**Kick-off: wrist CPM therapy device**

Hospitals and hire firms lend motion devices to patients recovering from wrist fractures and surgery. They want one that is worn on the forearm and moves a relaxed hand slowly to and fro. They own the devices, clean them between patients and pay for repairs, so a technician must be able to open and mend one with hand tools. We expect to build 400 a year.

**Treatment**
- Bending and straightening the wrist, tilting it sideways, and some planes in between.
- Up to 90° each way at 180° a minute. Staff set each end of the range in steps of 6° or finer, with arcs down to 15°.
- 3 N m at the wrist, with a setting for half that. Never more than 5 N m.
- No single electrical fault may drive the hand past the set range. The patient must be able to stop it with the free hand, and it must then stay put.

**Fit**
- Forearms up to 70 mm wide just behind the wrist, slim ones included, and hands whose grip lies 55 to 75 mm ahead of the wrist.
- At most 1.2 kg on the arm and 1.6 kg in all.
- On the arm, nothing but the cord more than 225 mm behind the wrist, and the drive no more than 105 mm out from the middle of the arm.

**Use**
- Six hours a day at home or on the ward, also away from a socket.
- Customers stock 12 V, 1 A medical adapters with 5.5 x 2.1 mm plugs. Draw at most 3 W.
- Cloth comes off for washing; the rest is wiped with disinfectant.
- IEC 60601-1 and 60601-1-11 apply.

**Money**
Works cost below €900 a set, and tooling below €20,000.

**Making**
We have turning, milling, sheet metal, sewing and assembly in house. Outside we can call on moulders, foundries, printing bureaus, gear cutters, extruders, board assemblers, platers and painters.

---

**What the hand and the arm feel**

The shortest hand sets the force. With the grip 55 mm ahead of the wrist, 3 N m is 3/0.055 = 55 N, and the 5 N m ceiling is 91 N. The same force comes back on the forearm. If the device held the arm only within a 65 mm sleeve starting 60 mm behind the wrist, the arm would feel about 152 N at the front and 97 N at the back. I therefore spread the support. A padded trough reaches forward over the back of the wrist, and a tail of the shell runs back under a rear strap. The straps are about 129 mm apart, which brings the loads to about 95 N and 40 N. The 225 mm limit leaves room, since the forearm cuff ends at 200 mm.

**One drive, moved round the arm**

Two motors could serve the two planes, but a second drive adds roughly 0.45 kg to an estimated 0.9 kg and breaks the 1.2 kg limit. I use one drive that turns round the forearm on a ring. The ring's axis crosses the swing axis in the wrist, so every setting moves the same joint.

The closed ring lets the drive sit at either edge of the hand or on the palm side, wherever there are no wounds. A sprung ball locks it in one of 20 dimples, 18° apart. Twenty is a multiple of four, so planes at right angles both have a dimple. The price is that 45° falls between 36° and 54°.

**Keeping the drive flat**

The bar that carries the hand passes outside the wrist, with its inner face 51 mm from the arm's middle. A 52 mm gearmotor standing on the swing axis, with a 9.5 mm disc, would reach 113 mm before any bearing is counted. The limit is 105 mm. I lay the motor along the forearm and turn the corner with a worm. The housing is then 33 mm deep and its face lies 94.5 mm out.

**Torque, speed and holding**

The motor runs at 5,000 rpm. A 200:1 gearhead and a 50-tooth wheel give 0.5 rpm, which is 180° a minute. At an assumed worm efficiency of 35%, 3 N m needs 3/(50 x 0.35) = 0.17 N m from a gearmotor rated at 0.3 N m. The 5 N m ceiling needs 0.29 N m, which is close.

A spur stage might need a brake to hold the wrist. The worm's 4.65° lead, with the gearhead behind it, holds without one. The worm is tempered steel and the wheel phosphor bronze. Thrust on the worm is 3,000/20.1 = 150 N, or 250 N at the ceiling. The 688 bearing should carry only a quarter of its static rating as thrust, about 150 N, so a stronger one is needed.

The output shaft runs in two 6800 bearings, 22.5 mm apart at their middles. The grip force acts 80 mm above the upper one. With the wheel's forces added, each bearing sees about 500 N at the ceiling, against a static rating of about 600 to 800 N, depending on the maker. One M4 screw clamps disc, bearing, cam and wheel to the shaft's collar, through metal only.

**A range that needs no processor**

An encoder and display would suit a clinic, but they add cost and put the limits in software. I use two knobs on the housing's nose, each carrying a microswitch round a cam on the output shaft. The knobs click every 5°, and their carriers meet at an arc of 10°. Each switch's closed contact lies in a motor lead, so the limit or a broken wire stops that direction. Each cam lobe keeps its switch pressed for 165°, so a range narrowed past the bar by up to 160° still holds. A pin in a groove stops the disc at 95°.

**Following the hand**

A wrist doesn't turn about one fixed point, and hands differ in length. A grip fixed to the bar would drag on the joint. The hand bracket therefore slides freely for 74 mm along a 20 x 5 mm aluminium bar, in a split PTFE bush. I estimate that it would jam only above a friction of 0.19, which is to be tested.

A bow of 60 mm radius carries the grip and is set by hand through 172°. In the last 25° the bar presses the soft strap aside. At 91 N the bow's lower screw hole may see some 320 MPa. Ordinary 6061 yields near 275 MPa, so the bow is 7075-T6. At 3 N m that is still 192 MPa at each reversal, above the 160 MPa or so that 7075 endures in the long run, so the bow must be thicker there. It is clamped in a rocker on a silicone pad, which lets the hand tilt a few degrees.

**What 400 a year pays for**

- The housing is PC-ABS from a plain two-plate mould. The slider slot is milled afterwards, which saves side cores.
- The wrist splint and gear guard are printed in PA12, because a mould for either would not pay.
- Frame, cover, saddle and carriers are milled aluminium. They hold bearings and threads and need no tooling.
- The shell is laser-cut and rolled aluminium sheet.
- The controller's case and lid are lengths of one extrusion.
- Foam, cloth and hook tape are cut flat, then pressed or curled. The grip's foam needs a simple press mould.

**Power, cord and stop**

The hand controller holds a 6 V, 2 Ah NiMH pack, the mode switch and a latching stop button that breaks the motor supply. A comparator cuts the drive on overload and stays latched until the unit is switched off. It is to be set to 4 N m on each unit against a torque gauge.

One 4 mm cord with six cores joins controller and drive. No wire crosses the swing joint. The switches' leads roll in lanes of the gear guard, away from the teeth. Plugs on each board are keyed or differ in poles, or their leads can't reach the wrong one.

**Building and mending it**

The gear frame is built up first with shaft, guard, worm and motor. The cover receives carriers, switches and cam, and closes the frame. Disc and bar are pressed on with the shaft's foot on an anvil, so no bearing ball carries the force. Housing, knobs, saddle and ring follow, then shell, cuffs, hand parts and controller.

For repair, the technician peels off the dial, removes three screws and both knobs, and lifts off the housing. The dial has to be replaced each time.

**Check against the brief**

- Planes: met; two at right angles and others every 18°, but not 45°.
- Range: met; 90° each way, 5° steps, arcs down to 10°, or 40° where the far end is at 90°; the drive on the arm's other side swaps the ends.
- Speed: 180° a minute at the motor's rated speed; the drop under load is to be tested. On the pack it is missed: five cells sink toward 5 V and the converter only steps down, so it must also step up.
- Torque: 3 N m is met by calculation, and the mode switch halves the load at which the drive reverses. Set at 5 N m itself, the cut-off would pass the ceiling with any drift. It is to be set to 4 N m, from where a drift of 25% would take it up to the ceiling or down to 3 N m, and the drive reverses at 3 and 1.5 N m, 75% and 37.5% of the cut-off. The drift, the ceiling and the strut screws at 5 N m are to be tested.
- Single faults: missed. A broken switch wire or a processor fault is covered, but if a limit switch's closed contact welds, the bar runs past its setting to the load limit or the 95° pin. Each knob must carry a second switch, on leads of its own, that stops that direction by the setting at the latest if the first fails; turning the knob past the bar must show up a dead one and lock the drive. Room on the carriers and the cam, in the lanes and in the cord has to be worked out.
- Stop: met by calculation. A worm below 50% efficiency can't be driven backward, and 35% is assumed; its hold with fresh grease is to be tested. The hand is freed by peeling the strap.
- Forearm: the liner is 79 mm across, so 70 mm passes just behind the wrist. It stays that wide as far as 127 mm back, so the fit on arms that thicken quickly is to be tested, as are the seat of a broad wrist in the trough, the hold on slim arms and threading a swollen hand through the closed ring.
- Hand: met; the grip can stand up to 88 mm ahead of the wrist.
- Mass: estimated at 0.9 kg on the arm and 1.25 kg in all; to be weighed.
- Size: met as drawn; 200 mm back, and 94.5 mm out at the housing's face or about 100 mm at its edges. The second switches may need a deeper housing, so the 105 mm is to be checked again with them.
- Six hours: 12 Wh against about 1.2 W gives some 10 hours before converter losses; to be tested. Six hours off the mains use 1.2 Ah, and putting back the usual 1.4 times that at 0.09 A would take 1.2 x 1.4/0.09 = 19 hours, where the day leaves 18. The charger must therefore give 0.09 A only while the unit is on, and 0.2 A while it is switched off, which takes 1.2 x 1.4/0.2 = 8.4 hours. An empty pack takes 2 x 1.4/0.2 = 14 hours, and a timer must end the charge that long after the plug went in.
- Supply: the socket fits. Motor 1.0 W, charging 1.1 W and logic 0.2 W make 2.3 W before converter losses; to be tested. With the unit switched off, charging takes 12 x 0.2 = 2.4 W, or 2.6 W with the logic's 0.2 W.
- Cleaning: cuffs, liner, hand strap and grip cover come off, and the adhesive pads are renewed for each patient. Hook tapes and the grip's foam stay on and must stand disinfectant, like the housing. The slider slot is open, so the drive may be wiped but never rinsed; to be tested.
- Repair: the housing opens with hand tools. The cover's screws lie under the disc, which is a press fit on the shaft; drawing it off without harm is to be tested.
- Standards: not met while the single fault stands. The open slot must also pass the IP22 drip test; the rest is to be tested.
- Cost and tooling: not costed; quotes must be set against €900 and €20,000. The printed parts, simple mould, shared extrusion and microswitches serve it.

The model that follows doesn't have the second limit switches, the stronger worm bearing or the thicker bow yet, and they hold up its release. Its notes still have the 5 N m cut-off and the converter that only steps down, and lack the faster charge and its timer; these must follow.

design.py (build123d, millimetres) builds the pieces and their assembly, and ends with product, the parts list, where each made piece names the folder of its shop programs. Its other words: bodies: what moves as one, the first standing still; joins: how the copies of a body hold; joints: a tree, each at 0 in the pose drawn; after: joints that move first; holds_by: the pair that keeps a setting, or hand, or load; flexible: thin and springy; stops: copies that meet at the end of a range; couples: gears, screws, belts and cables; followers: pushed along until they touch; springs: their two ends; cables: drawn only; order: each copy with the way it comes from, and how far; show: about six seconds of the product at work; stands: false if it is held, hung or bolted down; comes_out: pulls right out; bends: pressed aside as the other moves; yearly: how many are made in a year; spec: the ratings, loads, sizes and flows of such a product; drives: what moves each axis; tools: tool points with their payload. Part 1 of 4:

FILE: design.py
"""Forearm-worn wrist CPM device with its hand controller.

In the device's own frame x runs along the forearm toward the elbow, z is the axis of the powered swing, and the palm
looks toward -y. DEVICE sets that frame in the product.
"""

from math import acos, asin, atan, cos, degrees, hypot, pi, radians, sin, sqrt, tan

from build123d import *


WRIST_Z = 94.5  # the ring's axis, which the swing axis crosses in the wrist
EDGE, LEAD_IN = 0.4, 0.3  # chamfers on turned edges, and on seats and tongues

# Housing
HOUSING_R, HOUSING_H, HOUSING_TAIL = 37.5, 33, 98
HOUSING_TAPER, HOUSING_DRAFT = 6.3, 2.5
HOUSING_WALL, HOUSING_EDGE, HOUSING_CORNER = 2.5, 6, 8
DISH_D, DISH_DEPTH = 55, 0.7
SLOT_Z, SLOT_H, SLOT_R, SLOT_END = 20.3, 3, 33, 97.5  # SLOT_END: where the cutter's centre stops
CHANNEL_H, CHANNEL_R, CHANNEL_RUN = 8, 36.3, 9
SLOT_CUTTER_D = 20  # the slot runs out in this cutter's arc
SCALE_Z, SCALE_H, SCALE_R, SCALE_SPAN = 25.3, 7, 37, 95
FILM, TICK_W, TICK_DEPTH, TICK_STEP = 0.5, 0.45, 0.3, 10
DIAL_D, DIAL_TICKS = 53, (7, 4)
HOUSING_SCREWS, HOUSING_REST, FLOOR_PAD_D = [(-6, 16), (16, -9)], (-9, -8), 8  # u, v: under the dial, into the gear frame
FLOOR_SCREW_SUNK, TAIL_SCREW_Z, TAIL_SCREW_SUNK, TAIL_PAD_X, TAIL_PAD_DRAFT = 0.1, 27.5, 0.4, 94.6, 0.5
CORD_D, CORD_Y, CORD_Z, RELIEF_HOLE = 4, -11, 20, 8
RELIEF_FLANGE, RELIEF_LIP, RELIEF_L, RELIEF_TIP = 10.5, 1.5, 15, 5.6
TIE_W, TIE_T, TIE_HEAD = 2.5, 1, 4.5  # a cable tie behind each strain relief takes the pull on the cord

# Cover plate, the chassis of the actuator
COVER_T, COVER_GAP, COVER_BOSS_D, COVER_BOSS_H = 2.5, 0.3, 9, 4.5
COVER_Z = HOUSING_H - COVER_T
HUB_D, HUB_H, HUB_GROOVE_D = 24, 6.3, 22.9  # groove for DIN 471 24
LUG_L, LUG_W, LUG_X = 7, 8, TAIL_PAD_X - 0.05  # for the housing's tail screw
STOP_R, STOP_ANGLE, STOP_DEPTH, STOP_BOSS_D, STOP_SEAT = 23.5, 95, 3.3, 6, 5
PIN_D, PRESS, BEARING_PRESS, JOURNAL_PRESS = 3, 0.02, 0.01, 0.007

# Worm drive; u runs along the worm toward the motor, v from the output shaft to the worm
DRIVE_ANGLE, WORM_Z, CENTRES = -20, 14, 25
MODULE, TEETH, PRESSURE_ANGLE, BACKLASH = 0.8, 50, 20, 0.08
LEAD_ANGLE = 4.65  # with the 200:1 gearhead behind it, the worm holds the wrist wherever it stops
WHEEL_PITCH_R = MODULE * TEETH / 2 / cos(radians(LEAD_ANGLE))
WORM_PITCH_R = CENTRES - WHEEL_PITCH_R
WORM_LEAD = pi * MODULE / cos(radians(LEAD_ANGLE))
WORM_D, WORM_ROOT_D, WORM_NECK_D, WORM_HUB_D = 11.4, 7.8, 7.4, 10.4
WORM_THREAD, WORM_HUB_U, WORM_SCREW_U, WORM_END_U, WORM_BORE_U = (-6.5, 5), 9, 12, 22.5, 9.5
WHEEL_W, WHEEL_HUB_D, WHEEL_HUB_H, WHEEL_D = 7, 17, 3.5, 42.1
THROAT_R, THROAT_W = 5.5, 3.6  # the hob's pitch radius, a tenth over the worm's, and the width over which the teeth wrap the worm and bear along a line
WHEEL_HOLES, WHEEL_HOLE_R, WHEEL_HOLE_D = 8, 13.3, 7.5  # they lighten it, and the guard's screws pass through two of them
WHEEL_Z = WORM_Z - WHEEL_W / 2
BEARINGS = {"6800": (10, 19, 5, 12.9), "688": (8, 16, 5, 10.6), "683": (3, 7, 3, 4.3)}  # bore, outside, width, inner ring
LOWER_BEARING_Z, UPPER_BEARING_Z, NOSE_BEARING_U, THRUST_BEARING_U = 4.5, 27, -10.5, 15
SEAT_RELIEF_D, END_PLAY, SHIM_T = 16, 0.1, 0.5
BEARING_FLOAT = 0.2  # the upper bearing locates the output shaft, and the lower one slides in its seat
CLIP_GROOVE_D, CLIP_GROOVE_W = 6, 0.75  # DIN 6799 6
SHAFT_D, SHAFT_COLLAR_D, SHAFT_SQUARE, SQUARE_CORNER, SHAFT_TAP, SLIP = 10, 12.8, 7, 0.5, 8.5, 0.03
KEY_W, KEY_L, KEY_Z, KEY_SEAT, KEYWAY_TO = 3, 12, 11, 1.8, 6.4  # DIN 6885 A 3 x 3
FRAME_Z, FRAME_BASE_T, FRAME_BOSS_D, FRAME_STEP_Z, WHEEL_ROOM_R = 3.5, 4, 23.5, 9.5, 21.6
WALL_U, WALL_V, WORM_WAY_D = (13.5, 20), (16.5, 35), 13
FRAME_FOOT, FRAME_FOOT_R, FRAME_CORNER = [(-13, -12), (27, -17), (31, -4), (31, 7.5), (20, 7.5)], 18, 3.1
STEP_V = (10, 19)  # the step from the boss to the wall carries the lower plate screw
NOSE_HALF, NOSE_CHAMFER, NOSE_LIP_D, NOSE_RUN_OUT = 5, 3.5, 5.5, 0.6
NOSE_U = (NOSE_BEARING_U - 1.5, NOSE_BEARING_U + BEARINGS["683"][2])
POST_R, POST_W, POST_ANGLES = 26, 8, (-28, -12, 4)
WALL_SCREW_V, WALL_DOWEL_V, FRAME_TAP, DOWEL_SEAT, PLATE_TAP = 20.5, 27.5, 6.5, 4, 7
MOTOR_D, GEARHEAD_L, MOTOR_L, MOTOR_PILOT_D, MOTOR_PCD, MOTOR_SHAFT_D, MOTOR_SHAFT_L = 22, 27, 25, 13, 19, 4, 14
MOTOR_FLAT, MOTOR_SCREW_ANGLES, MOTOR_SCREW_SUNK = 1.5, (45, 225), 0.1
PLATE_T, PLATE_UP, PLATE_ACROSS, PLATE_CORNERS = 4, (-10.5, 14.5), (-11, 14.5), (3, 8)  # the large corner clears the stop pin's boss
PLATE_SCREWS = [(11.5, -7.5), (-7.3, 11.8)]  # above the worm's axis, toward the wheel
MOTOR_U = WALL_U[1] + PLATE_T
GEARHEAD_RATIO, MOTOR_RPM, RATED_NM, PEAK_NM = 200, 5000, 3, 5

# Gear guard: a trough round the wheel, with a lane for each switch's leads; angles from u
GUARD_SPAN, GUARD_WALL, GUARD_LIP_R, GUARD_PLAY = (126, 308), 0.9, 18, 0.4
GUARD_WALLS = [(22, 18.8), (25.5, 17), (29, 21.2)]  # inner radius and top; the outer one is the shield behind the slot
GUARD_FOOT_SPAN, GUARD_FOOT_T, GUARD_SCREW_R, GUARD_SCREW_ANGLES = (150, 280), 2, 14.5, (170, 260)
GUARD_PEG_D, GUARD_PEG_HEAD_D, GUARD_PEG_Z, FOLD_PEG_ANGLE, TIE_PEG_ANGLE = 4, 5.2, 8, 190, 302  # both pegs end in a free head, round which the leads are slipped
FOLD_GAP_HALF, TIE_GAP_ANGLE, TIE_GAP_TOP = 11, 294, 13  # the walls are open round the heads
GUARD_LUG_R, GUARD_LUG_SPAN, GUARD_LUG_TOP = 20.6, 10, 21.5  # it stops the near switch before its leads run out of their lane
LEAD_D, LEAD_Z = 0.7, (4.9, 10.5, 16)  # on the floor, over the peg, and under the switches

# Range sliders and limit switches
SLIDER_NEAR, SLIDER_FAR, SLIDER_LAG = 55, 70, 7.5  # readings, and the knob's middle beyond its index line
SLIDER_MOST, NEAR_LEAST, SLIDER_WAYS = 90, -50, (1, -1)  # the ends of the readings, and the way in which each slider widens the range
KNOB_L, KNOB_H, KNOB_T, KNOB_R, KNURL_PITCH, KNURL_DEPTH = 15, 7.6, 2.5, 36.4, 2, 0.3
TONGUE_W, TONGUE_T, TONGUE_L, TONGUE_PLAY = 9.5, 2.5, 5.8, 0.1  # a slip fit in the carrier's shoe
KNOB_SCREW_R, KEY_HOLE_D = 31.5, 2.1  # a set screw clamps the tongue, and is reached through the cover
CARRIER_T, CARRIER_RING_D, CARRIER_HALF, CARRIER_PAD_R, CARRIER_PLAY, CARRIER_FILLET = 1, 31, 6.5, 20.5, 0.1, 1.55
SHOE_R, SHOE_Z, SHOE_STEP_R, SHOE_STEP_Z = (30.4, 34), 18, 28.8, 21.7
SHOE_SPAN = (-12.5, 15)  # from the knob's middle; the two shoes meet at a range of 10 degrees
SWITCH_LAG = (5, 17.5)  # each switch stands beyond its knob, so that the outlets of their leads stay 6 apart when the shoes meet
DETENT_STEP, DETENT_LAG, DETENT_D, DETENT_BALL_D, DETENT_FLOOR = 5, 10, 2.4, 3, 22.5  # a sprung ball in each shoe clicks along a row of dimples under the cover
DETENT_SPRING_D, DETENT_SPRING_WIRE, DETENT_SPRING_COILS, DETENT_SPRING_FREE = 2.9, 0.5, 7, 7.7  # 10 N, which the tongue takes on the slot's edge; with the wave washer, a knob moves at 17 N
DETENT_Z = COVER_Z + DETENT_D / 2 - DETENT_BALL_D / sqrt(2)
DETENT_SPRING_L = DETENT_Z - DETENT_FLOOR - sqrt(DETENT_BALL_D ** 2 - (DETENT_SPRING_D - 2 * DETENT_SPRING_WIRE) ** 2) / 2
SPACER_T, SPACER_PLAY, SPACER_TAIL = 0.5, 0.3, (22, 8)  # it stands still between the carriers, so that neither drags the other
EYE_Z, EYES_T = (0, CARRIER_T + SPACER_T), 2 * CARRIER_T + SPACER_T
CARRIER_Z = COVER_Z - EYES_T
WAVE_H, CIRCLIP_T = 0.7, 1.2  # the wave washer as fitted
SWITCH_L, SWITCH_H, SWITCH_T, SWITCH_HOLES, SWITCH_HOLE_UP = 12.8, 6.5, 5.8, 6.5, 5
SWITCH_DROP, OUTLET_X, OUTLET = (3, 0), 25, (3.2, 1, 1.8)  # the near switch hangs lower, on a track of its own; the leads leave a moulded outlet
PLUNGER_D, PLUNGER_OUT, PLUNGER_IN, PLUNGER_TRAVEL = 2.4, 1.6, 2.6, 1.5  # it trips at 0.7, and the cam presses it 1.1
CAM_Z, CAM_T, CAM_TOP = WHEEL_Z + WHEEL_W + WHEEL_HUB_H, 3, 27
CAM_INNER_R, CAM_BASE_R, CAM_LOBE_R, CAM_TRACK_H = 17, 18.5, 20, 2.6
CAM_LOBE, CAM_RAMP, CAM_TRIP = 165, 12, 3  # degrees of each lobe, of its ramps, and by which a switch trips ahead of it
CAM_KEYWAY_TO, CAM_KEYWAY_H = 7.8, 2.2  # blind, under a closed boss that carries the shaft screw's 3.5 kN
CAM_HOLES, CAM_HOLE_R, CAM_HOLE_D = 6, 12, 7
NEAR_ANGLE, FAR_ANGLE = 180 + SLIDER_NEAR + SLIDER_LAG, 180 - SLIDER_FAR - SLIDER_LAG

# Junction board
BOARD_T = 1.6
JUNCTION_AT, JUNCTION_Z = (35, -29), 8
JUNCTION_OUTLINE = [(0, 0), (33, 3.8), (33, 18.5), (5, 28.5), (0, 28.5)]
JUNCTION_HOLES, JUNCTION_HOLE_D = [(4, 24.2), (29, 7.5)], 2.5
JUNCTION_PLUGS = {"cord": (23, 14, 6), "motor": (14.5, 20, 2), "near": (5.8, 6.5, 3), "far": (18.5, 6.8, 4)}  # x, y and poles, which all differ
PLUG_PITCH, PLUG_W, PLUG_H = 2, 4.5, 8  # JST PH

# Drive disc and bar
DISC_D, DISC_H, DISC_GAP, SLIP_WASHER_D = 58.5, 9.5, 0.6, (16.5, 36)
DISC_Z = HOUSING_H + DISC_GAP
BAR_W, BAR_T, BAR_REACH, BAR_CORNER = 20, 5, 130.5, 4
BAR_SCREWS, BAR_SCREW_SUNK, STOP_GROOVE_W = 25, 0.9, 4
BAR_Z = DISC_Z + DISC_H - BAR_T
GROOVE_W, GROOVE_DEPTH, GROOVE_X = 5, 2, (-118, -41)

# Hand bracket and clamp
BRACKET_X, BRACKET_Z, BRACKET_D, BRACKET_L, BRACKET_EDGE = -83.5, 49, 31, 35, 4.5
BAR_PLAY, BARREL_PLAY, HEAD_PLAY = 0.1, 0.1, 0.4
BUSH_T, BUSH_NOTCH = 1, 3.6  # of the split PTFE bush in which the bar slides
BUSH_W, BUSH_H = BAR_W + BAR_PLAY + 2 * BUSH_T, BAR_T + BAR_PLAY + 2 * BUSH_T
JAW_FRONT, JAW_FLOOR, JAW_ROOF, JAW_TIP, JAW_CORNER = -8.8, 0, 8.2, 0, 1.55  # from the bracket's axis
WEB_W = 26  # in its middle the jaw is shut behind the bow, round the rocker
ROCKER_D, ROCKER_PLAY, CHANNEL_PLAY = 16, 0.06, 0.04  # the rocker holds the bow upright against the drive, and turns in the bracket
ROCKER_WEB = 3.4  # between its floor and its roof, in front of the bow
ROCKER_FLAT, ROCKER_RAMP = 4.5, 1  # the flat that rests on the pad, below the rocker's axis, and its lead-in
INSERT_D, INSERT_L, INSERT_Z = 4, 3, 33.7  # knurled and heat-set, for the slide's stop screw
PAD_X, PAD_FLOOR, PAD_W, PAD_L, PAD_T = -2, -3.8, 12, 10.5, 4  # the rocker squeezes the pad by 0.7, and the bow runs clear above it
PAD_LIP, PAD_LIP_H, PAD_CUTTER_D = 1.5, 0.7, 6  # the pad snaps in behind a lip
PAD_Y = PAD_LIP + (PAD_L - BRACKET_L) / 2
BARREL_D, BARREL_Z, BARREL_ROCK, BARREL_HEAD_D, BARREL_HEAD_L, BARREL_TAIL = 11, 53, 3, 15, 8, 20
BARREL_SHOULDER, SPOT_FACE = -5.3, -12.3  # from the bow's front face; from the bracket's axis
CLAMP_KNOB_D, CLAMP_KNOB_L, CLAMP_GAP, CLAMP_THREAD = 14.5, 7.5, 0.8, 5
DIAMONDS, DIAMOND_ROWS, DIAMOND_W = 20, 5, 1.9  # the knob's crossed knurl

# Bow and grip; y runs from the bow's centre out of its mouth, z across the mouth
BOW_X, BOW_R, BOW_W, BOW_T, BOW_LEG, BOW_TURN = -91.3, 60, 11, 4, 14, 4
BOW_OVER = 9  # degrees of arc beyond the half round at each end: at the end of its travel it still lies under the rocker's roof for 13 each way
BOW_Z = BRACKET_Z + 0.6 + BOW_R
ROCKER_X = BOW_X - BARREL_PLAY - ROCKER_WEB + ROCKER_D / 2 - BRACKET_X
STRUT_W, STRUT_T = 8, 4
STRUT_STEP, STRUT_PLAY = 2, 0.05  # shoulders against bow and grip member keep the strut from turning on its screws
GRIP_X, GRIP_Y, GRIP_W, GRIP_T, GRIP_BEND = 36.5, -13, 11, 4, 10
GRIP_KINK_Y = 12  # outside the pad its legs turn in, in line with those of the bow
GRIP_Z = (BOW_R - BOW_T) / cos(radians(BOW_OVER)) - GRIP_KINK_Y * tan(radians(BOW_OVER))
GRIP_PAD_D, GRIP_PAD_COVER, GRIP_PAD_END, GRIP_PAD_LEG, GRIP_PAD_LEG_W = 27, 3.6, 9, 11, 21
GRIP_PAD_Z = GRIP_Z + GRIP_T + GRIP_PAD_COVER
GRIP_CLOTH_T, GRIP_PAD_LEAN = 0.5, 5  # the ends of the foam's legs lean for the mould
COVER_SLIT, COVER_TAB_L, COVER_TAB_SPAN = 0.6, 90, 80  # the cover is open along the inside of the U, where hook tape under its edges closes it
STRAP_X, STRAP_W, STRAP_T, STRAP_BACK, STRAP_END, STRAP_BENDS = 14.5, 38, 4, 43, 16, (9, 12)
HOOK_T, STRUT_TAB_W, GRIP_TAB_W = 1, 16, 25  # hook tape
STRUT_TAB_Z, GRIP_TAB_Z = (-20, 0), (48, 15)  # where the sewn end begins and the hooked end stops
HAND_PAD_X, HAND_PAD_Z, HAND_PAD_T, HAND_PAD_CORNER, TACK_X = (23, 55), (-35, 47), 6, 4, 32

# Ring, saddle and lock
RING_X, RING_W, RING_OD, RING_ID, RING_EDGE = 59.5, 21, 115, 102, 0.5
BAND_W, BAND_SEAT, FILM_PLAY = 16.6, 0.6, 0.1
BAND_TICK_ANGLE, BAND_TICK_L = 90, 6
BAND_JOINT, BAND_GAP = 252, 1
RING_SCREW_R = RING_OD / 2 - BAND_SEAT - 0.2
DIMPLES, DIMPLE_R, DIMPLE_D = 20, 54, 4.4
STANDOFF_ANGLES, STANDOFF_D, STANDOFF_L = (72, 144, 216, 288), 8, 4
CLINCH_D, CLINCH_H, CLINCH_HOLE, CLINCH_SHANK = 7.9, 2, 5.4, 0.9  # an M4 nut inside the shell, so that each screw clamps shell, standoff and ring
SADDLE_X, SADDLE_HALF, SADDLE_TOP, SADDLE_R, SADDLE_CORNER, SADDLE_EDGE, RING_PLAY = 37.5, 25, 51, 49, 6, 2, 0.08
LIP_L, LIP_HALF, CAP_L, CAP_TOP = 4, 12.5, 9.5, 47
CAP_X = RING_X + RING_W + RING_PLAY
SADDLE_SCREWS = [(43, -15), (43, 15), (CAP_X + CAP_L / 2, -17.5), (CAP_X + CAP_L / 2, 17.5)]
SADDLE_SEAT_Z, SADDLE_SPOT_D = 43, 7.4
LOCK_Z, BALL_D, LOCK_D, LOCK_WAIST_D, LOCK_GROOVE_D, LOCK_TRAVEL = WRIST_Z - DIMPLE_R, 5, 8, 5.3, 4.8, 5
BALL_X = RING_X + DIMPLE_D / 2 - BALL_D / sqrt(2)
LOCK_X = BALL_X - BALL_D / 2 - LOCK_D / 2
BUTTON_PLAY, BUTTON_FILLET, GROOVE_FILLET, BALL_PLAY = 0.3, 0.8, 0.5, 0.1
BUTTON_D, BUTTON_OUT, BUTTON_L, BUTTON_DOME_D, BUTTON_DOME_H = 12, 5.5, 6.5, 8, 1.2
BUTTON_RECESS = BUTTON_L - BUTTON_OUT + LOCK_TRAVEL + BUTTON_FILLET
LOCK_END, LOCK_BORE_END, LOCK_SCREW_Y, LOCK_RAMP, LOCK_WAIST = 5, 22, -13, (-0.4, -4.4), -7.8  # y
LOCK_SPRING_D, LOCK_SPRING_WIRE, LOCK_SPRING_COILS, LOCK_SPRING_FREE = 7, 0.8, 10, 25  # 12 N at rest, which the ramp doubles at the ball

# Shell and soft goods. A form is two ovals of the inner face (x, lift, half width, half height);
# its edges are rows (angle from the actuator toward the palm, x in front, x behind).
SHELL_X, SHELL_T, SHELL_GAP, SHELL_CORNER = (60, 125), 1.5, 50, 7
SPLINT_X, SPLINT_SPAN = 180, 130  # under the forearm cuff the shell runs on along the back of the arm only, and the rear strap draws the arm to it
SHELL_R = sqrt((RING_ID / 2) ** 2 - (STANDOFF_D / 2) ** 2) - STANDOFF_L - SHELL_T
LINER_TAPE_X, LINER_TAPE_GAP, CUFF_TAPE_X, CUFF_TAPE_SPAN = (102, 122), 60, (130, 168), 70  # self-adhesive hook tape inside and outside the shell
LINER_T, LINER_GAP, LINER_OVER, LINER_SPAN = 5, 30, 2.5, 140
LINER_NOTCH_X, LINER_NOTCH_SPAN = 101, 152  # where the wrist splint lies
LINER_R = SHELL_R - HOOK_T - LINER_T
SIZING_X, SIZING_T, SIZING_SPAN = (62, 107), 10, 110  # it narrows the liner on the palm side, and is left out for a thick or dressed arm
# The wrist splint is a trough on the back of the wrist, screwed to the shell. The wrist strap draws an arm of any size into it, and the rear strap to the shell's
# tail, 125 further on
TROUGH_AT, TROUGH_LEAN, TROUGH_R, TROUGH_T, TROUGH_L, TROUGH_SPAN, TROUGH_CORNER = (34, -5), 7, 34, 3, 68, 130, 8
RIB_ANGLES, RIB_T, RIB_X, RIB_SCREW_X, RIB_BOSS_D, RIB_PILOT_D = (234, 306), 3, (50, 63, 94), (70, 94), 7, 2.3  # RIB_X: its toe, the top of its slope, its end
TROUGH_PAD_T, TROUGH_TAPE_L, TROUGH_TAPE_SPAN = 5, 16, 100
WRIST_FORM, WRIST_T = ((20, 1, 30, 39), (59, 0, 44.3, 44.3)), 4
WRIST_EDGES = [(-20, 32, 59), (2, 26, 59), (25, 24, 59), (50, 28, 59), (80, 22, 59), (105, 25, 59), (125, 27, 59), (150, 19, 59), (180, 20, 59), (230, 26, 59),
               (270, 28, 59), (295, 29, 56), (360, 29, 56), (385, 32, 54)]
WRIST_TUCK = (270, 340, WRIST_T + 0.2)  # between these angles the end dives under the other, along which it slides as the strap is drawn
WRIST_STRAP_EDGES = [(-130, 34, 47), (-30, 34, 47), (12, 33, 47)]
FOREARM_FORM, FOREARM_T = ((110, 2, 46.8, 48.9), (200, 4.5, 49, 52)), 5
FOREARM_EDGES = [(-16, 99, 190), (25, 99, 184), (45, 107, 184), (65, 114, 188), (90, 119, 191), (130, 122, 198), (180, 122, 200), (270, 116, 195), (305, 110, 193)]
FOREARM_STRAP_EDGES = [(-90, 120, 140), (-45, 110, 130), (-10, 102, 121), (18, 103, 122), (42, 112, 135), (62, 130, 146)]
REAR_STRAP_EDGES, CLOSING_SEAM_X = [(-125, 150, 188), (-4, 150, 188)], (130, 190)
TAB_T, SEAM_D, SEAM_PITCH = 2, 4.4, 4.2

# Hand controller, which lies beside the arm
CASE_AT, CASE_L, CASE_W, CASE_H, CASE_WALL, CASE_CORNER = (170, -125), 145, 70, 33, 1.2, 4
PORT_D, PORT_SLIT, PORT_BLOCK, RAIL_W, RAIL_T, END_T, END_LIP = 2.3, 1.2, 6.4, 1.8, 1.2, 2.5, 1
CASE_LAP, CASE_LAP_T, CASE_LAP_PLAY = 2, 1.2, 0.2  # the lid is the same profile, turned over
CASE_PORTS = [(y * (CASE_W / 2 - CASE_CORNER), z * (CASE_H / 2 - CASE_CORNER)) for y in (-1, 1) for z in (-1, 1)]
PANEL_Z, PANEL_SWITCH_Y, PANEL_LAMP_Y, PANEL_CORD_Y, TOGGLE_THROW = 6, -17, -2, 16, 12
CONTROL_L, CONTROL_W, CONTROL_Z = CASE_L - 0.6, CASE_W - 2 * CASE_WALL - 0.6, PORT_BLOCK - CASE_H / 2
PACK_X, PACK_CELL, PACK_W = 48, 14.4, 51  # five AA cells side by side
CUSHION = (50, 40, 9.4)  # 14 thick when free; the lid presses it on the pack
CONTROL_PLUGS = {"cord": (34, 22, 6), "switch": (28.5, -22, 4), "lamp": (22, -2, 2), "stop": (41, -22, 5), "battery": (126, -21, 2), "socket": (125, 2, 3)}  # no lead reaches another that fits
HALT_AT, HALT_D, HALT_DEPTH, HALT_BEZEL, HALT_HEAD, HALT_TRAVEL = (35, 4), 16, 19.5, (22, 7), (30, 9), 4  # the stop button in the lid

CLEARANCE = {2: 2.4, 2.5: 2.9, 3: 3.4, 4: 4.5}
PITCH = {2: 0.4, 2.5: 0.45, 3: 0.5, 4: 0.7, 5: 0.8}
UP, DOWN = (Align.CENTER, Align.CENTER, Align.MIN), (Align.CENTER, Align.CENTER, Align.MAX)
FROM_CORNER, FROM_EDGE, ON_EDGE = (Align.MIN, Align.MIN), (Align.MIN, Align.CENTER), (Align.CENTER, Align.MIN)


def polar(r, angle):
    return r * cos(radians(angle)), r * sin(radians(angle))


FRAME_SCREWS = [polar(POST_R, POST_ANGLES[0]), polar(POST_R, POST_ANGLES[2]), (sum(WALL_U) / 2, WALL_SCREW_V)]
FRAME_DOWELS = [polar(POST_R, POST_ANGLES[1]), (sum(WALL_U) / 2, WALL_DOWEL_V)]
GUARD_SCREWS = [polar(GUARD_SCREW_R, a) for a in GUARD_SCREW_ANGLES]
KEY_HOLES = [polar(KNOB_SCREW_R, a) for a in (NEAR_ANGLE, FAR_ANGLE)]
DETENT_HALF = SLIDER_MOST + SLIDER_LAG + DETENT_LAG
DETENTS = [polar(KNOB_SCREW_R, 180 - DETENT_HALF + k * DETENT_STEP) for k in range(round(2 * DETENT_HALF / DETENT_STEP) + 1)]
TROUGH = Pos(*TROUGH_AT) * Rot(0, 0, TROUGH_LEAN) * Rot(-90, 0, 0)
DRIVE = Rot(0, 0, DRIVE_ANGLE)
WORM_AXIS = Plane((0, CENTRES, WORM_Z), (0, 0, 1), (1, 0, 0))  # x up, y toward the wheel, z = u


def in_housing(point):
    return tuple((DRIVE * Pos(*point)).position)[:2]


# Features that many pieces share. Holes go in along -z of the current locations.
def bore(d, depth):
    Cylinder(d / 2, depth, align=DOWN, mode=Mode.SUBTRACT)


def tapped(d, depth):
    bore(d, depth)
    bore(d - PITCH[d], depth + 2.5 * PITCH[d])


def head_r(d):
    """Of an ISO 10642 screw."""
    return 1.12 * d


def countersunk(d, depth, sunk=0.0):
    bore(CLEARANCE[d], depth)
    Cone(0, head_r(d) + sunk, head_r(d) + sunk, align=DOWN, mode=Mode.SUBTRACT)


def section(points):
    """Half the section of a turned piece, as (radius, z)."""
    with BuildSketch(Plane.XZ) as sketch:
        with BuildLine():
            Polyline(*points, close=True)
        make_face()
    return sketch.sketch


def sector(inner, outer, start, end):
    with BuildSketch() as sketch:
        with BuildLine():
            a, b = CenterArc((0, 0), inner, start, end - start), CenterArc((0, 0), outer, start, end - start)
            Line(a @ 0, b @ 0)
            Line(a @ 1, b @ 1)
        make_face()
    return sketch.sketch


def housing_outline(inset):
    r, tail = HOUSING_R - inset, HOUSING_TAIL - inset
    x, y = polar(r, 90 - HOUSING_TAPER)
    half = y - (tail - x) * tan(radians(HOUSING_TAPER))
    with BuildSketch() as sketch:
        with BuildLine():
            Polyline((x, -y), (tail, -half), (tail, half), (x, y))
            ThreePointArc((x, y), (-r, 0), (x, -y))
        make_face()
        fillet(sketch.vertices().group_by(Axis.X)[-1], HOUSING_CORNER - inset)
    return sketch.sketch


def wall_grooves():
    return {"channel of the sliders": (CHANNEL_R, 90 + HOUSING_TAPER, CHANNEL_RUN, SLOT_Z - CHANNEL_H / 2, CHANNEL_H),
            "seat of the scale": (SCALE_R, SCALE_SPAN, 0, SCALE_Z - FILM_PLAY, SCALE_H + 2 * FILM_PLAY),
            "slot": (SLOT_R, SLOT_END, 0, SLOT_Z - SLOT_H / 2, SLOT_H)}


def wall_groove(floor_r, span, run):
    """A groove round the housing's nose, to span degrees on each side and on along the straight flanks."""
    r = floor_r + SLOT_CUTTER_D / 2
    with BuildSketch() as sketch:
        add(sector(floor_r, floor_r + SLOT_CUTTER_D, 180 - span, 180 + span))
        for side in (1, -1):
            with Locations(Location(polar(r, side * (180 - span)), side * (90 - span))):
                if run:
                    SlotCenterPoint((run / 2, 0), (run, 0), SLOT_CUTTER_D)
                else:
                    Circle(SLOT_CUTTER_D / 2)
    return sketch.sketch


def housing_room():
    with BuildPart() as room:
        extrude(housing_outline(HOUSING_WALL).moved(Pos(Z=HOUSING_H)), HOUSING_H - HOUSING_WALL, dir=(0, 0, -1), taper=HOUSING_DRAFT)
        fillet(room.edges().group_by(Axis.Z)[0], HOUSING_EDGE - HOUSING_WALL)
    return room.part


def housing_moulding():
    with BuildPart() as housing:
        extrude(housing_outline(0).moved(Pos(Z=HOUSING_H)), HOUSING_H, dir=(0, 0, -1), taper=HOUSING_DRAFT)
        fillet(housing.edges().group_by(Axis.Z)[0], HOUSING_EDGE)
        add(housing_room(), mode=Mode.SUBTRACT)
        Cone(DISH_D / 2 + DISH_DEPTH, DISH_D / 2, DISH_DEPTH, align=UP, mode=Mode.SUBTRACT)
        with BuildPart():
            with BuildSketch(Plane.XY.offset(COVER_Z - 0.2)):
                with Locations((TAIL_PAD_X, 0)):
                    Rectangle(LUG_L, LUG_W, align=FROM_EDGE)
            extrude(amount=HOUSING_EDGE - COVER_Z, taper=-TAIL_PAD_DRAFT)
            add(housing_room(), mode=Mode.INTERSECT)
        rise = FRAME_Z - HOUSING_WALL
        with Locations(*[(*in_housing(spot), FRAME_Z) for spot in (*HOUSING_SCREWS, HOUSING_REST)]):
            Cone(FLOOR_PAD_D / 2 + 2 * rise, FLOOR_PAD_D / 2, rise, align=DOWN)
        rise = JUNCTION_Z - HOUSING_WALL
        with Locations(*[(JUNCTION_AT[0] + x, JUNCTION_AT[1] + y, JUNCTION_Z) for x, y in JUNCTION_HOLES]):
            Cone(2.6, 2.5, rise + 0.5, align=DOWN)
            bore(1.7, rise)
    return housing.part


def housing_holes():
    """Where the housing's screws go in, and how far their heads are sunk."""
    floor = [(Pos(*in_housing(spot), DISH_DEPTH) * Rot(180, 0, 0), FLOOR_SCREW_SUNK) for spot in HOUSING_SCREWS]
    return [*floor, (Location(Plane((HOUSING_TAIL, 0, TAIL_SCREW_Z), z_dir=(1, 0, 0))), TAIL_SCREW_SUNK)]


def make_housing():
    with BuildPart() as housing:
        add(housing_moulding())
        for floor_r, span, run, z, height in wall_grooves().values():
            extrude(wall_groove(floor_r, span, run).moved(Pos(Z=z)), height, dir=(0, 0, 1), mode=Mode.SUBTRACT)
        with Locations(Plane((HOUSING_TAIL, CORD_Y, CORD_Z), z_dir=(1, 0, 0))):
            bore(RELIEF_HOLE, 2 * HOUSING_WALL)
        for place, sunk in housing_holes():
            with Locations(place):
                countersunk(3, 2 * HOUSING_WALL, sunk)
    return housing.part


def scale_ticks():
    return [(a, SCALE_H - 1 if a % 30 == 0 else SCALE_H - 3) for a in range(-90, 91, TICK_STEP)]


def make_scale_strip():
    with BuildPart() as strip:
        extrude(sector(SCALE_R, SCALE_R + FILM, 180 - SCALE_SPAN, 180 + SCALE_SPAN), SCALE_H, dir=(0, 0, 1))
        for angle, length in scale_ticks():
            with Locations(Rot(0, 0, 180 + angle) * Pos(SCALE_R + FILM, 0, 0.5)):
                Box(2 * TICK_DEPTH, TICK_W, length, align=UP, mode=Mode.SUBTRACT)
    return strip.part


def dial_ticks():
    return [(a, DIAL_TICKS[a % 30 != 0]) for a in range(-90, 91, TICK_STEP)]


def make_dial():
    with BuildPart() as dial:
        Cylinder(DIAL_D / 2, FILM, align=UP)
        with BuildSketch(Plane.XY.offset(FILM)):
            for angle, length in dial_ticks():
                with PolarLocations(DIAL_D / 2 - 1 - length / 2, 1, 180 + angle):
                    Rectangle(length, TICK_W)
        extrude(amount=-TICK_DEPTH, mode=Mode.SUBTRACT)
    return dial.part


def lug_hole():
    return Location(Plane((LUG_X, 0, TAIL_SCREW_Z - COVER_Z), z_dir=(1, 0, 0)))


def make_cover_plate():
    with BuildPart() as cover:
        extrude(housing_outline(HOUSING_WALL + COVER_GAP), COVER_T, dir=(0, 0, 1))
        Cylinder(HUB_D / 2, HUB_H, align=DOWN)
        with Locations(*SADDLE_SCREWS):
            Cylinder(COVER_BOSS_D / 2, COVER_BOSS_H, align=DOWN)
        with Locations((STOP_R, 0)):
            Cylinder(STOP_BOSS_D / 2, COVER_BOSS_H, align=DOWN)
        with BuildSketch():
            with Locations((LUG_X - LUG_L / 2, 0)):
                RectangleRounded(LUG_L, LUG_W, 0.5)
        extrude(amount=-HUB_H)
        with Locations(lug_hole()):
            bore(3, LUG_L)
        with BuildSketch(Plane.XY.offset(-EYES_T - WAVE_H)):
            Circle(HUB_D / 2 + 1)
            Circle(HUB_GROOVE_D / 2, mode=Mode.SUBTRACT)
        extrude(amount=-CIRCLIP_T - 0.1, mode=Mode.SUBTRACT)
        _, outside, width, _ = BEARINGS["6800"]
        with Locations((0, 0, UPPER_BEARING_Z + width - COVER_Z)):
            bore(outside - BEARING_PRESS, 2 * HUB_H)
        with Locations((0, 0, -HUB_H)):
            Cone(outside / 2 + LEAD_IN, outside / 2, LEAD_IN, align=UP, mode=Mode.SUBTRACT)
        with Locations((0, 0, COVER_T)):
            bore(SEAT_RELIEF_D, COVER_T)
            with Locations(*SADDLE_SCREWS):
                bore(4, COVER_T + COVER_BOSS_H)
            with Locations(*map(in_housing, FRAME_SCREWS)):
                countersunk(3, COVER_T)
            with Locations(*map(in_housing, FRAME_DOWELS)):
                bore(PIN_D + SLIP, COVER_T)
            with Locations((STOP_R, 0)):
                bore(PIN_D - PRESS, STOP_SEAT)
            with Locations(*KEY_HOLES):
                bore(KEY_HOLE_D, COVER_T)
        with Locations(*DETENTS):
            Cone(DETENT_D / 2, 0, DETENT_D / 2, align=UP, mode=Mode.SUBTRACT)
    return cover.part


def frame_step():
    """The bearing's boss, and the step that joins it to the wall."""
    (u0, u1), r = WALL_U, FRAME_BOSS_D / 2
    with BuildSketch() as step:
        Polygon(polar(r, -10), (u1, STEP_V[0]), (u1, WALL_V[1]), (u0, WALL_V[1]), (u0, STEP_V[1]), polar(r, 115), align=None)
        fillet(step.vertices().sort_by_distance((u0, STEP_V[1]))[0], FRAME_CORNER)
        Circle(r)
    return step.sketch


def make_gear_frame():
    (u0, u1), (v0, v1) = WALL_U, WALL_V
    with BuildPart() as frame:
        with BuildSketch(Plane.XY.offset(FRAME_Z)) as base:
            Polygon(*FRAME_FOOT, (u1, v1), (u0, v1), (0, CENTRES + NOSE_HALF), (NOSE_U[0], CENTRES + NOSE_HALF), align=None)
            Circle(FRAME_FOOT_R)
            fillet([v for v in base.vertices() if v.Y < v0], FRAME_CORNER)
        extrude(amount=FRAME_BASE_T)
        extrude(frame_step().moved(Pos(Z=FRAME_Z)), FRAME_STEP_Z - FRAME_Z, dir=(0, 0, 1))
        with BuildSketch(Plane.XY.offset(FRAME_Z)):
            with Locations((u0, v0)):
                Rectangle(u1 - u0, v1 - v0, align=FROM_CORNER)
            Circle(WHEEL_ROOM_R, mode=Mode.SUBTRACT)
            add(sector(POST_R - POST_W / 2, POST_R + POST_W / 2, POST_ANGLES[0], POST_ANGLES[2]))
            with Locations(*FRAME_SCREWS[:2]):
                Circle(POST_W / 2)
        extrude(amount=COVER_Z - FRAME_Z)
        with BuildSketch(Plane.YZ.offset(NOSE_U[0])):
            with Locations((CENTRES, FRAME_Z)):
                Rectangle(2 * NOSE_HALF, WORM_Z + NOSE_HALF - FRAME_Z, align=ON_EDGE)
        extrude(amount=NOSE_U[1] - NOSE_U[0])
        chamfer(frame.edges(Select.LAST).filter_by(Axis.X).group_by(Axis.Z)[-1].sort_by(Axis.Y)[-1], NOSE_CHAMFER)
        _, outside, width, _ = BEARINGS["6800"]
        with Locations((0, 0, FRAME_STEP_Z)):
            bore(outside, FRAME_STEP_Z - LOWER_BEARING_Z + BEARING_FLOAT)
            bore(SEAT_RELIEF_D, FRAME_STEP_Z)
            Cone(outside / 2, outside / 2 + LEAD_IN, LEAD_IN, align=DOWN, mode=Mode.SUBTRACT)
        _, outside, width, _ = BEARINGS["688"]
        with Locations(WORM_AXIS.offset(u1)):
            bore(outside, width + END_PLAY / 2)
            bore(WORM_WAY_D, u1 - u0 + 1)
            bore(BEARINGS["683"][1], u1 - NOSE_BEARING_U + NOSE_RUN_OUT)
            bore(NOSE_LIP_D, u1 - NOSE_U[0])
            Cone(outside / 2, outside / 2 + LEAD_IN, LEAD_IN, align=DOWN, mode=Mode.SUBTRACT)
            with Locations(PLATE_SCREWS[0]):
                bore(2.5, u1 - u0)
            with Locations(PLATE_SCREWS[1]):
                tapped(2.5, PLATE_TAP)
        with Locations((0, 0, COVER_Z)):
            with Locations(*FRAME_SCREWS):
                tapped(3, FRAME_TAP)
            with Locations(*FRAME_DOWELS):
                bore(PIN_D - PRESS, DOWEL_SEAT)
        with Locations((0, 0, FRAME_Z + FRAME_BASE_T)):
            with Locations(*HOUSING_SCREWS):
                bore(3, FRAME_BASE_T)
            with Locations(*GUARD_SCREWS):
                bore(2, FRAME_BASE_T)
    return frame.part


def make_gear_guard():
    (start, end), (inner, roof), (middle, _), (outer, _) = GUARD_SPAN, *GUARD_WALLS
    foot = FRAME_Z + FRAME_BASE_T
    lug = 180 + NEAR_LEAST + SLIDER_LAG + SWITCH_LAG[0] - degrees(atan(SWITCH_L / 2 / CARRIER_PAD_R)) - DRIVE_ANGLE
    with BuildPart() as guard:
        for r, top in GUARD_WALLS:
            extrude(sector(r, r + GUARD_WALL, start, end).moved(Pos(Z=FRAME_Z)), top - FRAME_Z, dir=(0, 0, 1))
        for r, gap, top in ((middle, (FOLD_PEG_ANGLE - FOLD_GAP_HALF, FOLD_PEG_ANGLE + FOLD_GAP_HALF), roof), (middle, (TIE_GAP_ANGLE, end), roof), (outer, (TIE_GAP_ANGLE, end), TIE_GAP_TOP)):
            extrude(sector(r - GUARD_WALL, r + 2 * GUARD_WALL, *gap).moved(Pos(Z=FRAME_Z)), top - FRAME_Z, dir=(0, 0, 1), mode=Mode.SUBTRACT)
        extrude(sector(inner, outer + GUARD_WALL, start, end).moved(Pos(Z=FRAME_Z)), GUARD_WALL, dir=(0, 0, 1))
        extrude(sector(GUARD_LUG_R, inner + GUARD_WALL, lug - GUARD_LUG_SPAN, lug).moved(Pos(Z=roof)), GUARD_LUG_TOP - roof, dir=(0, 0, 1))
        extrude(sector(GUARD_LIP_R, inner, start, end).moved(Pos(Z=roof)), GUARD_WALL, dir=(0, 0, -1))
        extrude(sector(FRAME_BOSS_D / 2 + GUARD_PLAY, inner, *GUARD_FOOT_SPAN).moved(Pos(Z=foot)), GUARD_FOOT_T, dir=(0, 0, 1))
        for angle, reach in ((FOLD_PEG_ANGLE, middle), (TIE_PEG_ANGLE, outer)):
            with Locations(Plane((*polar(inner + GUARD_WALL / 2, angle), GUARD_PEG_Z), z_dir=(*polar(1, angle), 0))):
                Cylinder(GUARD_PEG_D / 2, reach - inner, align=UP)
            with Locations(Plane((*polar(reach, angle), GUARD_PEG_Z), z_dir=(*polar(1, angle), 0))):
                Cylinder(GUARD_PEG_HEAD_D / 2, GUARD_WALL, align=UP)
        with Locations(*[(u, v, foot + GUARD_FOOT_T) for u, v in GUARD_SCREWS]):
            countersunk(2, GUARD_FOOT_T)
    return guard.part


def motor_screws():
    return [polar(MOTOR_PCD / 2, a) for a in MOTOR_SCREW_ANGLES]


def make_motor_plate():
    with BuildPart() as plate:
        with BuildSketch() as outline:
            with Locations((PLATE_UP[0], PLATE_ACROSS[0])):
                Rectangle(PLATE_UP[1] - PLATE_UP[0], PLATE_ACROSS[1] - PLATE_ACROSS[0], align=FROM_CORNER)
            corners = outline.vertices().sort_by_distance((PLATE_UP[1], PLATE_ACROSS[1]))
            fillet(corners[1:], PLATE_CORNERS[0])
            fillet(outline.vertices().sort_by_distance(corners[0])[0], PLATE_CORNERS[1])
            Circle(MOTOR_PILOT_D / 2 + SLIP, mode=Mode.SUBTRACT)
            with Locations(*PLATE_SCREWS):
                Circle(CLEARANCE[2.5] / 2, mode=Mode.SUBTRACT)
        extrude(amount=PLATE_T)
        with Locations(*[Pos(*p) * Rot(180, 0, 0) for p in motor_screws()]):
            countersunk(2, PLATE_T, MOTOR_SCREW_SUNK)
    return plate.part


def worm_groove_at():
    """Where the worm's groove crosses its own +x side, so that a tooth of the wheel stands in it."""
    step = 360 / TEETH
    off = (90 + DRIVE_ANGLE - 180) % step - step
    return WHEEL_PITCH_R * radians(off) - WORM_LEAD / 4


def worm_outline():
    (start, end), nose, seat = WORM_THREAD, BEARINGS["683"], BEARINGS["688"]
    shoulder, clip = NOSE_BEARING_U + nose[2], THRUST_BEARING_U + seat[2] + SHIM_T
    tip = (nose[0] + JOURNAL_PRESS) / 2
    return [(tip - LEAD_IN, NOSE_BEARING_U), (tip, NOSE_BEARING_U + LEAD_IN), (tip, shoulder), (2.1, shoulder), (2.1, start),
            (WORM_ROOT_D / 2, start), (WORM_D / 2, start + 1), (WORM_D / 2, end), (WORM_NECK_D / 2, end), (WORM_NECK_D / 2, WORM_HUB_U),
            (WORM_HUB_D / 2, WORM_HUB_U), (WORM_HUB_D / 2, THRUST_BEARING_U), (seat[0] / 2, THRUST_BEARING_U), (seat[0] / 2, clip), (CLIP_GROOVE_D / 2, clip),
            (CLIP_GROOVE_D / 2, clip + CLIP_GROOVE_W), (seat[0] / 2, clip + CLIP_GROOVE_W), (seat[0] / 2, WORM_END_U - LEAD_IN), (seat[0] / 2 - LEAD_IN, WORM_END_U)]


def worm_gap(r):
    return WORM_LEAD / 2 + BACKLASH + 2 * (r - WORM_PITCH_R) * tan(radians(PRESSURE_ANGLE))


def make_worm():
    first, inner, outer = worm_groove_at() - 3 * WORM_LEAD, WORM_ROOT_D / 2, WORM_D / 2 + 0.1
    with BuildPart() as turn:
        groove = section([(inner, -worm_gap(inner) / 2), (outer, -worm_gap(outer) / 2), (outer, worm_gap(outer) / 2), (inner, worm_gap(inner) / 2)])
        with BuildLine():
            Helix(WORM_LEAD, WORM_LEAD, WORM_PITCH_R)
        sweep(groove, is_frenet=True)
    with BuildPart() as worm:
        revolve(section([(0, NOSE_BEARING_U), *worm_outline(), (0, WORM_END_U)]), Axis.Z)
        for k in range(6):
            with Locations((0, 0, first + k * WORM_LEAD)):
                add(turn.part, mode=Mode.SUBTRACT)
        with Locations((0, 0, WORM_END_U)):
            bore(MOTOR_SHAFT_D + SLIP, WORM_END_U - WORM_BORE_U)
        with Locations(Plane((WORM_HUB_D / 2, 0, WORM_SCREW_U), z_dir=(1, 0, 0))):
            bore(3, WORM_HUB_D / 2)
    return worm.part


def throat_rise(z):
    """How far the teeth stand out toward the worm at z from the wheel's middle plane."""
    return THROAT_R - sqrt(THROAT_R ** 2 - min(abs(z), THROAT_W / 2) ** 2)


def wheel_gap(z):
    """The gap between two teeth at z from the wheel's middle plane. Its floor keeps its width, clear of the worm's crest."""
    pitch, rise, slope = WHEEL_PITCH_R, throat_rise(z), tan(radians(PRESSURE_ANGLE)) / cos(radians(LEAD_ANGLE))
    root, top, base = pitch - 1.25 * MODULE, WHEEL_D / 2 + 0.1, pitch * cos(atan(slope))
    involute = lambda r: tan(acos(base / r)) - acos(base / r)
    half = lambda r: degrees((WORM_LEAD / 2 + BACKLASH - 2 * rise * slope * (r > root)) / (2 * pitch) - involute(pitch) + involute(r))
    middle = 180 / TEETH + degrees(z * tan(radians(LEAD_ANGLE)) / pitch)
    with BuildSketch(Plane.XY.offset(WHEEL_W / 2 + z)) as gap:
        with BuildLine():
            a, b = (ThreePointArc([polar(r, middle + side * half(r)) for r in (root, (root + top) / 2, top)]) for side in (-1, 1))
            Line(a @ 0, b @ 0)
            Line(a @ 1, b @ 1)
        make_face()
    return gap.sketch


def wheel_throat():
    """The hollow in the wheel's rim: its floor's radius and its own."""
    floor, r = WHEEL_PITCH_R + MODULE, THROAT_R - MODULE
    return floor, r


def wheel_holes():
    return [polar(WHEEL_HOLE_R, GUARD_SCREW_ANGLES[0] + DRIVE_ANGLE + 360 * k / WHEEL_HOLES) for k in range(WHEEL_HOLES)]


def keyed_bore():
    with BuildSketch() as hole:
        Circle((SHAFT_D + SLIP) / 2)
        Rectangle(KEYWAY_TO, KEY_W + SLIP, align=FROM_EDGE)
    return hole.sketch


def make_worm_wheel():
    floor, r = wheel_throat()
    with BuildPart() as gap:
        loft([wheel_gap(k * (WHEEL_W + 0.1) / 10) for k in range(-5, 6)])
    with BuildPart() as wheel:
        Cylinder(WHEEL_D / 2, WHEEL_W, align=UP)
        with Locations((0, 0, WHEEL_W / 2)):
            Torus(floor + r, r, mode=Mode.SUBTRACT)
        with PolarLocations(0, TEETH):
            add(gap.part, mode=Mode.SUBTRACT)
        Cylinder(WHEEL_HUB_D / 2, WHEEL_W + WHEEL_HUB_H, align=UP)
        extrude(keyed_bore(), WHEEL_W + WHEEL_HUB_H, mode=Mode.SUBTRACT)
        Cone(SHAFT_D / 2 + 0.5, SHAFT_D / 2, 0.5, align=UP, mode=Mode.SUBTRACT)
        with Locations(*[(x, y, WHEEL_W) for x, y in wheel_holes()]):
            bore(WHEEL_HOLE_D, WHEEL_W)
    return wheel.part


def shaft_square():
    """It is tight in the disc, so that the reversing torque finds no play."""
    with BuildSketch() as square:
        RectangleRounded(SHAFT_SQUARE + PRESS, SHAFT_SQUARE + PRESS, SQUARE_CORNER)
    return square.sketch


def shaft_levels():
    """Collar, start of the square and top, from the output shaft's foot."""
    return [z - LOWER_BEARING_Z for z in (WHEEL_Z, UPPER_BEARING_Z + BEARINGS["6800"][2] - 0.3, BAR_Z - 0.3)]

def make_output_shaft():
    r, foot, seat = SHAFT_D / 2, (SHAFT_D + JOURNAL_PRESS) / 2, BEARINGS["6800"][2]
    collar, flats, top = shaft_levels()
    with BuildPart() as shaft:
        revolve(section([(0, 0), (foot - EDGE, 0), (foot, EDGE), (foot, seat), (SHAFT_COLLAR_D / 2, seat), (SHAFT_COLLAR_D / 2, collar), (r, collar), (r, flats), (0, flats)]), Axis.Z)
        with BuildSketch(Plane.XY.offset(flats)):
            add(shaft_square())
        extrude(amount=top - flats)
        chamfer(shaft.edges().group_by(Axis.Z)[-1], EDGE)
        with BuildSketch(Plane.YZ.offset(r - KEY_SEAT)):
            with Locations((0, KEY_Z + KEY_L / 2 - LOWER_BEARING_Z)):
                SlotOverall(KEY_L, KEY_W, rotation=90)
        extrude(amount=KEY_W, mode=Mode.SUBTRACT)
        with Locations((0, 0, top)):
            tapped(4, SHAFT_TAP)
    return shaft.part


def cam_track(level):
    """One switch's track. The lobe keeps the plunger pressed wherever the bar is beyond that switch's setting."""
    spot = lambda r, angle: polar(r, SLIDER_WAYS[level] * (angle + SLIDER_LAG + SWITCH_LAG[level] - CAM_TRIP))
    with BuildSketch() as track:
        with BuildLine():
            lobe = ThreePointArc(spot(CAM_LOBE_R, 0), spot(CAM_LOBE_R, -90), spot(CAM_LOBE_R, -CAM_LOBE))
            base = ThreePointArc(spot(CAM_BASE_R, CAM_RAMP), spot(CAM_BASE_R, 90), spot(CAM_BASE_R, -CAM_LOBE - CAM_RAMP))
            Line(lobe @ 0, base @ 0)
            Line(lobe @ 1, base @ 1)
        make_face()
    return track.sketch


def cam_holes():
    return [polar(CAM_HOLE_R, 360 * (k + 0.5) / CAM_HOLES) for k in range(CAM_HOLES)]


def cam_keyway():
    with BuildSketch() as keyway:
        RectangleRounded(CAM_KEYWAY_TO, KEY_W + SLIP, 1.3, align=FROM_EDGE)
    return keyway.sketch


def make_limit_cam():
    """Its boss is the metal sleeve between wheel and bearing: the shaft screw, at 3 N m, clamps disc, inner ring, cam and wheel to the shaft's collar."""
    height = CAM_TOP - CAM_Z
    with BuildPart() as cam:
        extrude(cam_track(0), CAM_TRACK_H, dir=(0, 0, 1))
        extrude(cam_track(1).moved(Pos(Z=CAM_TRACK_H)), height - CAM_TRACK_H, dir=(0, 0, 1))
        with BuildSketch(Plane.XY.offset(CAM_T)):
            Circle(CAM_INNER_R)
            Circle(SHAFT_COLLAR_D / 2, mode=Mode.SUBTRACT)
        extrude(amount=height, mode=Mode.SUBTRACT)
        with Locations((0, 0, height)):
            bore(SHAFT_D + SLIP, height)
            with Locations(*cam_holes()):
                bore(CAM_HOLE_D, height)
        extrude(cam_keyway(), CAM_KEYWAY_H, mode=Mode.SUBTRACT)
        Cone(SHAFT_D / 2 + EDGE, SHAFT_D / 2, EDGE, align=UP, mode=Mode.SUBTRACT)
    return cam.part


def switch_holes():
    return [(CARRIER_PAD_R + SWITCH_HOLE_UP, y * SWITCH_HOLES / 2) for y in (-1, 1)]


def tongue_slot():
    with BuildSketch() as slot:
        SlotOverall(TONGUE_W + TONGUE_PLAY, TONGUE_T + TONGUE_PLAY)
    return slot.sketch


def switch_seat(level):
    return Rot(0, 0, SLIDER_WAYS[level] * SWITCH_LAG[level])


def detent_spot(level):
    return polar(KNOB_SCREW_R, SLIDER_WAYS[level] * DETENT_LAG)


def switch_carrier(level):
    """An arm that turns on the cover's hub, with its knob on +x. Its eye lies under (0) or over (1) the spacer."""
    seat, top, span = Plane(switch_seat(level)), EYES_T - 0.2, sorted(SLIDER_WAYS[level] * a for a in SHOE_SPAN)
    with BuildPart() as carrier:
        with BuildSketch(seat.offset(EYE_Z[level])):
            Circle(CARRIER_RING_D / 2)
            Rectangle(CARRIER_PAD_R, 2 * CARRIER_HALF, align=FROM_EDGE)
            Circle((HUB_D + CARRIER_PLAY) / 2, mode=Mode.SUBTRACT)
        extrude(amount=CARRIER_T)
        with BuildSketch(Plane.XY.offset(-SWITCH_DROP[level])) as pad:
            with Locations(switch_seat(level) * Pos(CARRIER_PAD_R, 0)):
                Rectangle(SHOE_R[1], 2 * CARRIER_HALF, align=FROM_EDGE)
            add(sector(SHOE_STEP_R, SHOE_R[1] + 1, *span))
            fillet(pad.vertices().sort_by_distance((SHOE_STEP_R, 0))[0], CARRIER_FILLET)
        extrude(amount=top + SWITCH_DROP[level], dir=(0, 0, 1))
        for r, z in ((SHOE_STEP_R, SHOE_STEP_Z - CARRIER_Z), (SHOE_R[0], SHOE_Z - CARRIER_Z)):
            extrude(sector(r, SHOE_R[1] + 1, *span).moved(Pos(Z=z)), top - z, dir=(0, 0, 1))
        Cylinder(SHOE_R[1], COVER_Z, rotation=(0, 0, 180), mode=Mode.INTERSECT)
        with Locations(*[switch_seat(level) * Pos(x, y, EYES_T) for x, y in switch_holes()]):
            bore(2, EYES_T + SWITCH_DROP[level])
        extrude(Plane.YZ.offset(SHOE_STEP_R) * tongue_slot().moved(Pos(Y=SLOT_Z - CARRIER_Z)), SHOE_R[1] - SHOE_STEP_R, mode=Mode.SUBTRACT)
        with Locations((KNOB_SCREW_R, 0, EYES_T)):
            bore(2, COVER_Z - SLOT_Z)
        with Locations((*detent_spot(level), EYES_T)):
            bore(DETENT_BALL_D + BALL_PLAY, COVER_Z - DETENT_FLOOR)
    return carrier.part


def make_lower_carrier():
    return switch_carrier(0)


def make_upper_carrier():
    return switch_carrier(1)


def make_detent_spring():
    return ring_part(DETENT_SPRING_D - 2 * DETENT_SPRING_WIRE, DETENT_SPRING_D, DETENT_SPRING_L)


def spacer_outline():
    """A washer whose forked tail sits on the boss of the stop pin."""
    with BuildSketch() as outline:
        Circle(CARRIER_RING_D / 2)
        Rectangle(*SPACER_TAIL, align=FROM_EDGE)
        Circle((HUB_D + SPACER_PLAY) / 2, mode=Mode.SUBTRACT)
        with Locations((STOP_R, 0)):
            Circle((STOP_BOSS_D + SPACER_PLAY) / 2, mode=Mode.SUBTRACT)
    return outline.sketch


def make_carrier_spacer():
    with BuildPart() as spacer:
        extrude(spacer_outline(), SPACER_T)
    return spacer.part


def knob_grooves():
    """The index line, and the crossed knurl beyond it, as pairs of end points."""
    index, h = -(KNOB_R + KNOB_T) * tan(radians(SLIDER_LAG)), KNOB_H / 2
    lines, start, end = [((index, -h - 1), (index, h + 1))], index + 1.4, KNOB_L / 2 + 1
    for k in range(-1, 8):
        for way in (1, -1):
            middle = start + (k - 0.5) * KNURL_PITCH
            a, b = max(middle - h - 1, start), min(middle + h + 1, end)
            lines.append(((a, way * (a - middle)), (b, way * (b - middle))))
    return lines


def make_range_slider():
    with BuildPart() as knob:
        with BuildSketch():
            RectangleRounded(KNOB_L, KNOB_H, 0.6)
        extrude(amount=KNOB_T)
        for a, b in knob_grooves():
            with BuildSketch(Plane((*a, KNOB_T), x_dir=(0, 0, -1), z_dir=(b[0] - a[0], b[1] - a[1], 0))):
                Polygon((KNURL_DEPTH, 0), (-0.1, KNURL_DEPTH + 0.1), (-0.1, -KNURL_DEPTH - 0.1), align=None)
            extrude(amount=hypot(b[0] - a[0], b[1] - a[1]), mode=Mode.SUBTRACT)
        with BuildSketch():
            SlotOverall(TONGUE_W, TONGUE_T)
        extrude(amount=-TONGUE_L)
        chamfer(knob.edges().group_by(Axis.Z)[0], LEAD_IN)
    return knob.part


def make_slip_washer():
    with BuildPart() as washer:
        with BuildSketch():
            Circle(SLIP_WASHER_D[1] / 2)
            Circle(SLIP_WASHER_D[0] / 2, mode=Mode.SUBTRACT)
        extrude(amount=FILM)
    return washer.part


def stop_groove_end():
    return STOP_ANGLE - degrees((STOP_GROOVE_W - PIN_D) / 2 / STOP_R)


def make_drive_disc():
    r, nose = DISC_D / 2, UPPER_BEARING_Z + BEARINGS["6800"][2] - DISC_Z
    with BuildPart() as disc:
        revolve(section([(0, nose), (SHAFT_COLLAR_D / 2, nose), (SHAFT_COLLAR_D / 2, 0), (r - EDGE, 0), (r, EDGE), (r, DISC_H - EDGE), (r - EDGE, DISC_H), (0, DISC_H)]), Axis.Z)
        with Locations((0, 0, DISC_H)):
            Box(2 * DISC_D, BAR_W + 2 * SLIP, BAR_T, align=DOWN, mode=Mode.SUBTRACT)
        Box(SHAFT_SQUARE, SHAFT_SQUARE, 2 * DISC_H, mode=Mode.SUBTRACT)
        with BuildSketch():
            with BuildLine(mode=Mode.PRIVATE):
                way = CenterArc((0, 0), STOP_R, -stop_groove_end(), 2 * stop_groove_end())
            SlotArc(way, STOP_GROOVE_W)
        extrude(amount=STOP_DEPTH, dir=(0, 0, 1), mode=Mode.SUBTRACT)
        with Locations(*[Pos(x * BAR_SCREWS / 2, 0) * Rot(180, 0, 0) for x in (-1, 1)]):
            countersunk(4, DISC_H, BAR_SCREW_SUNK)
    return disc.part
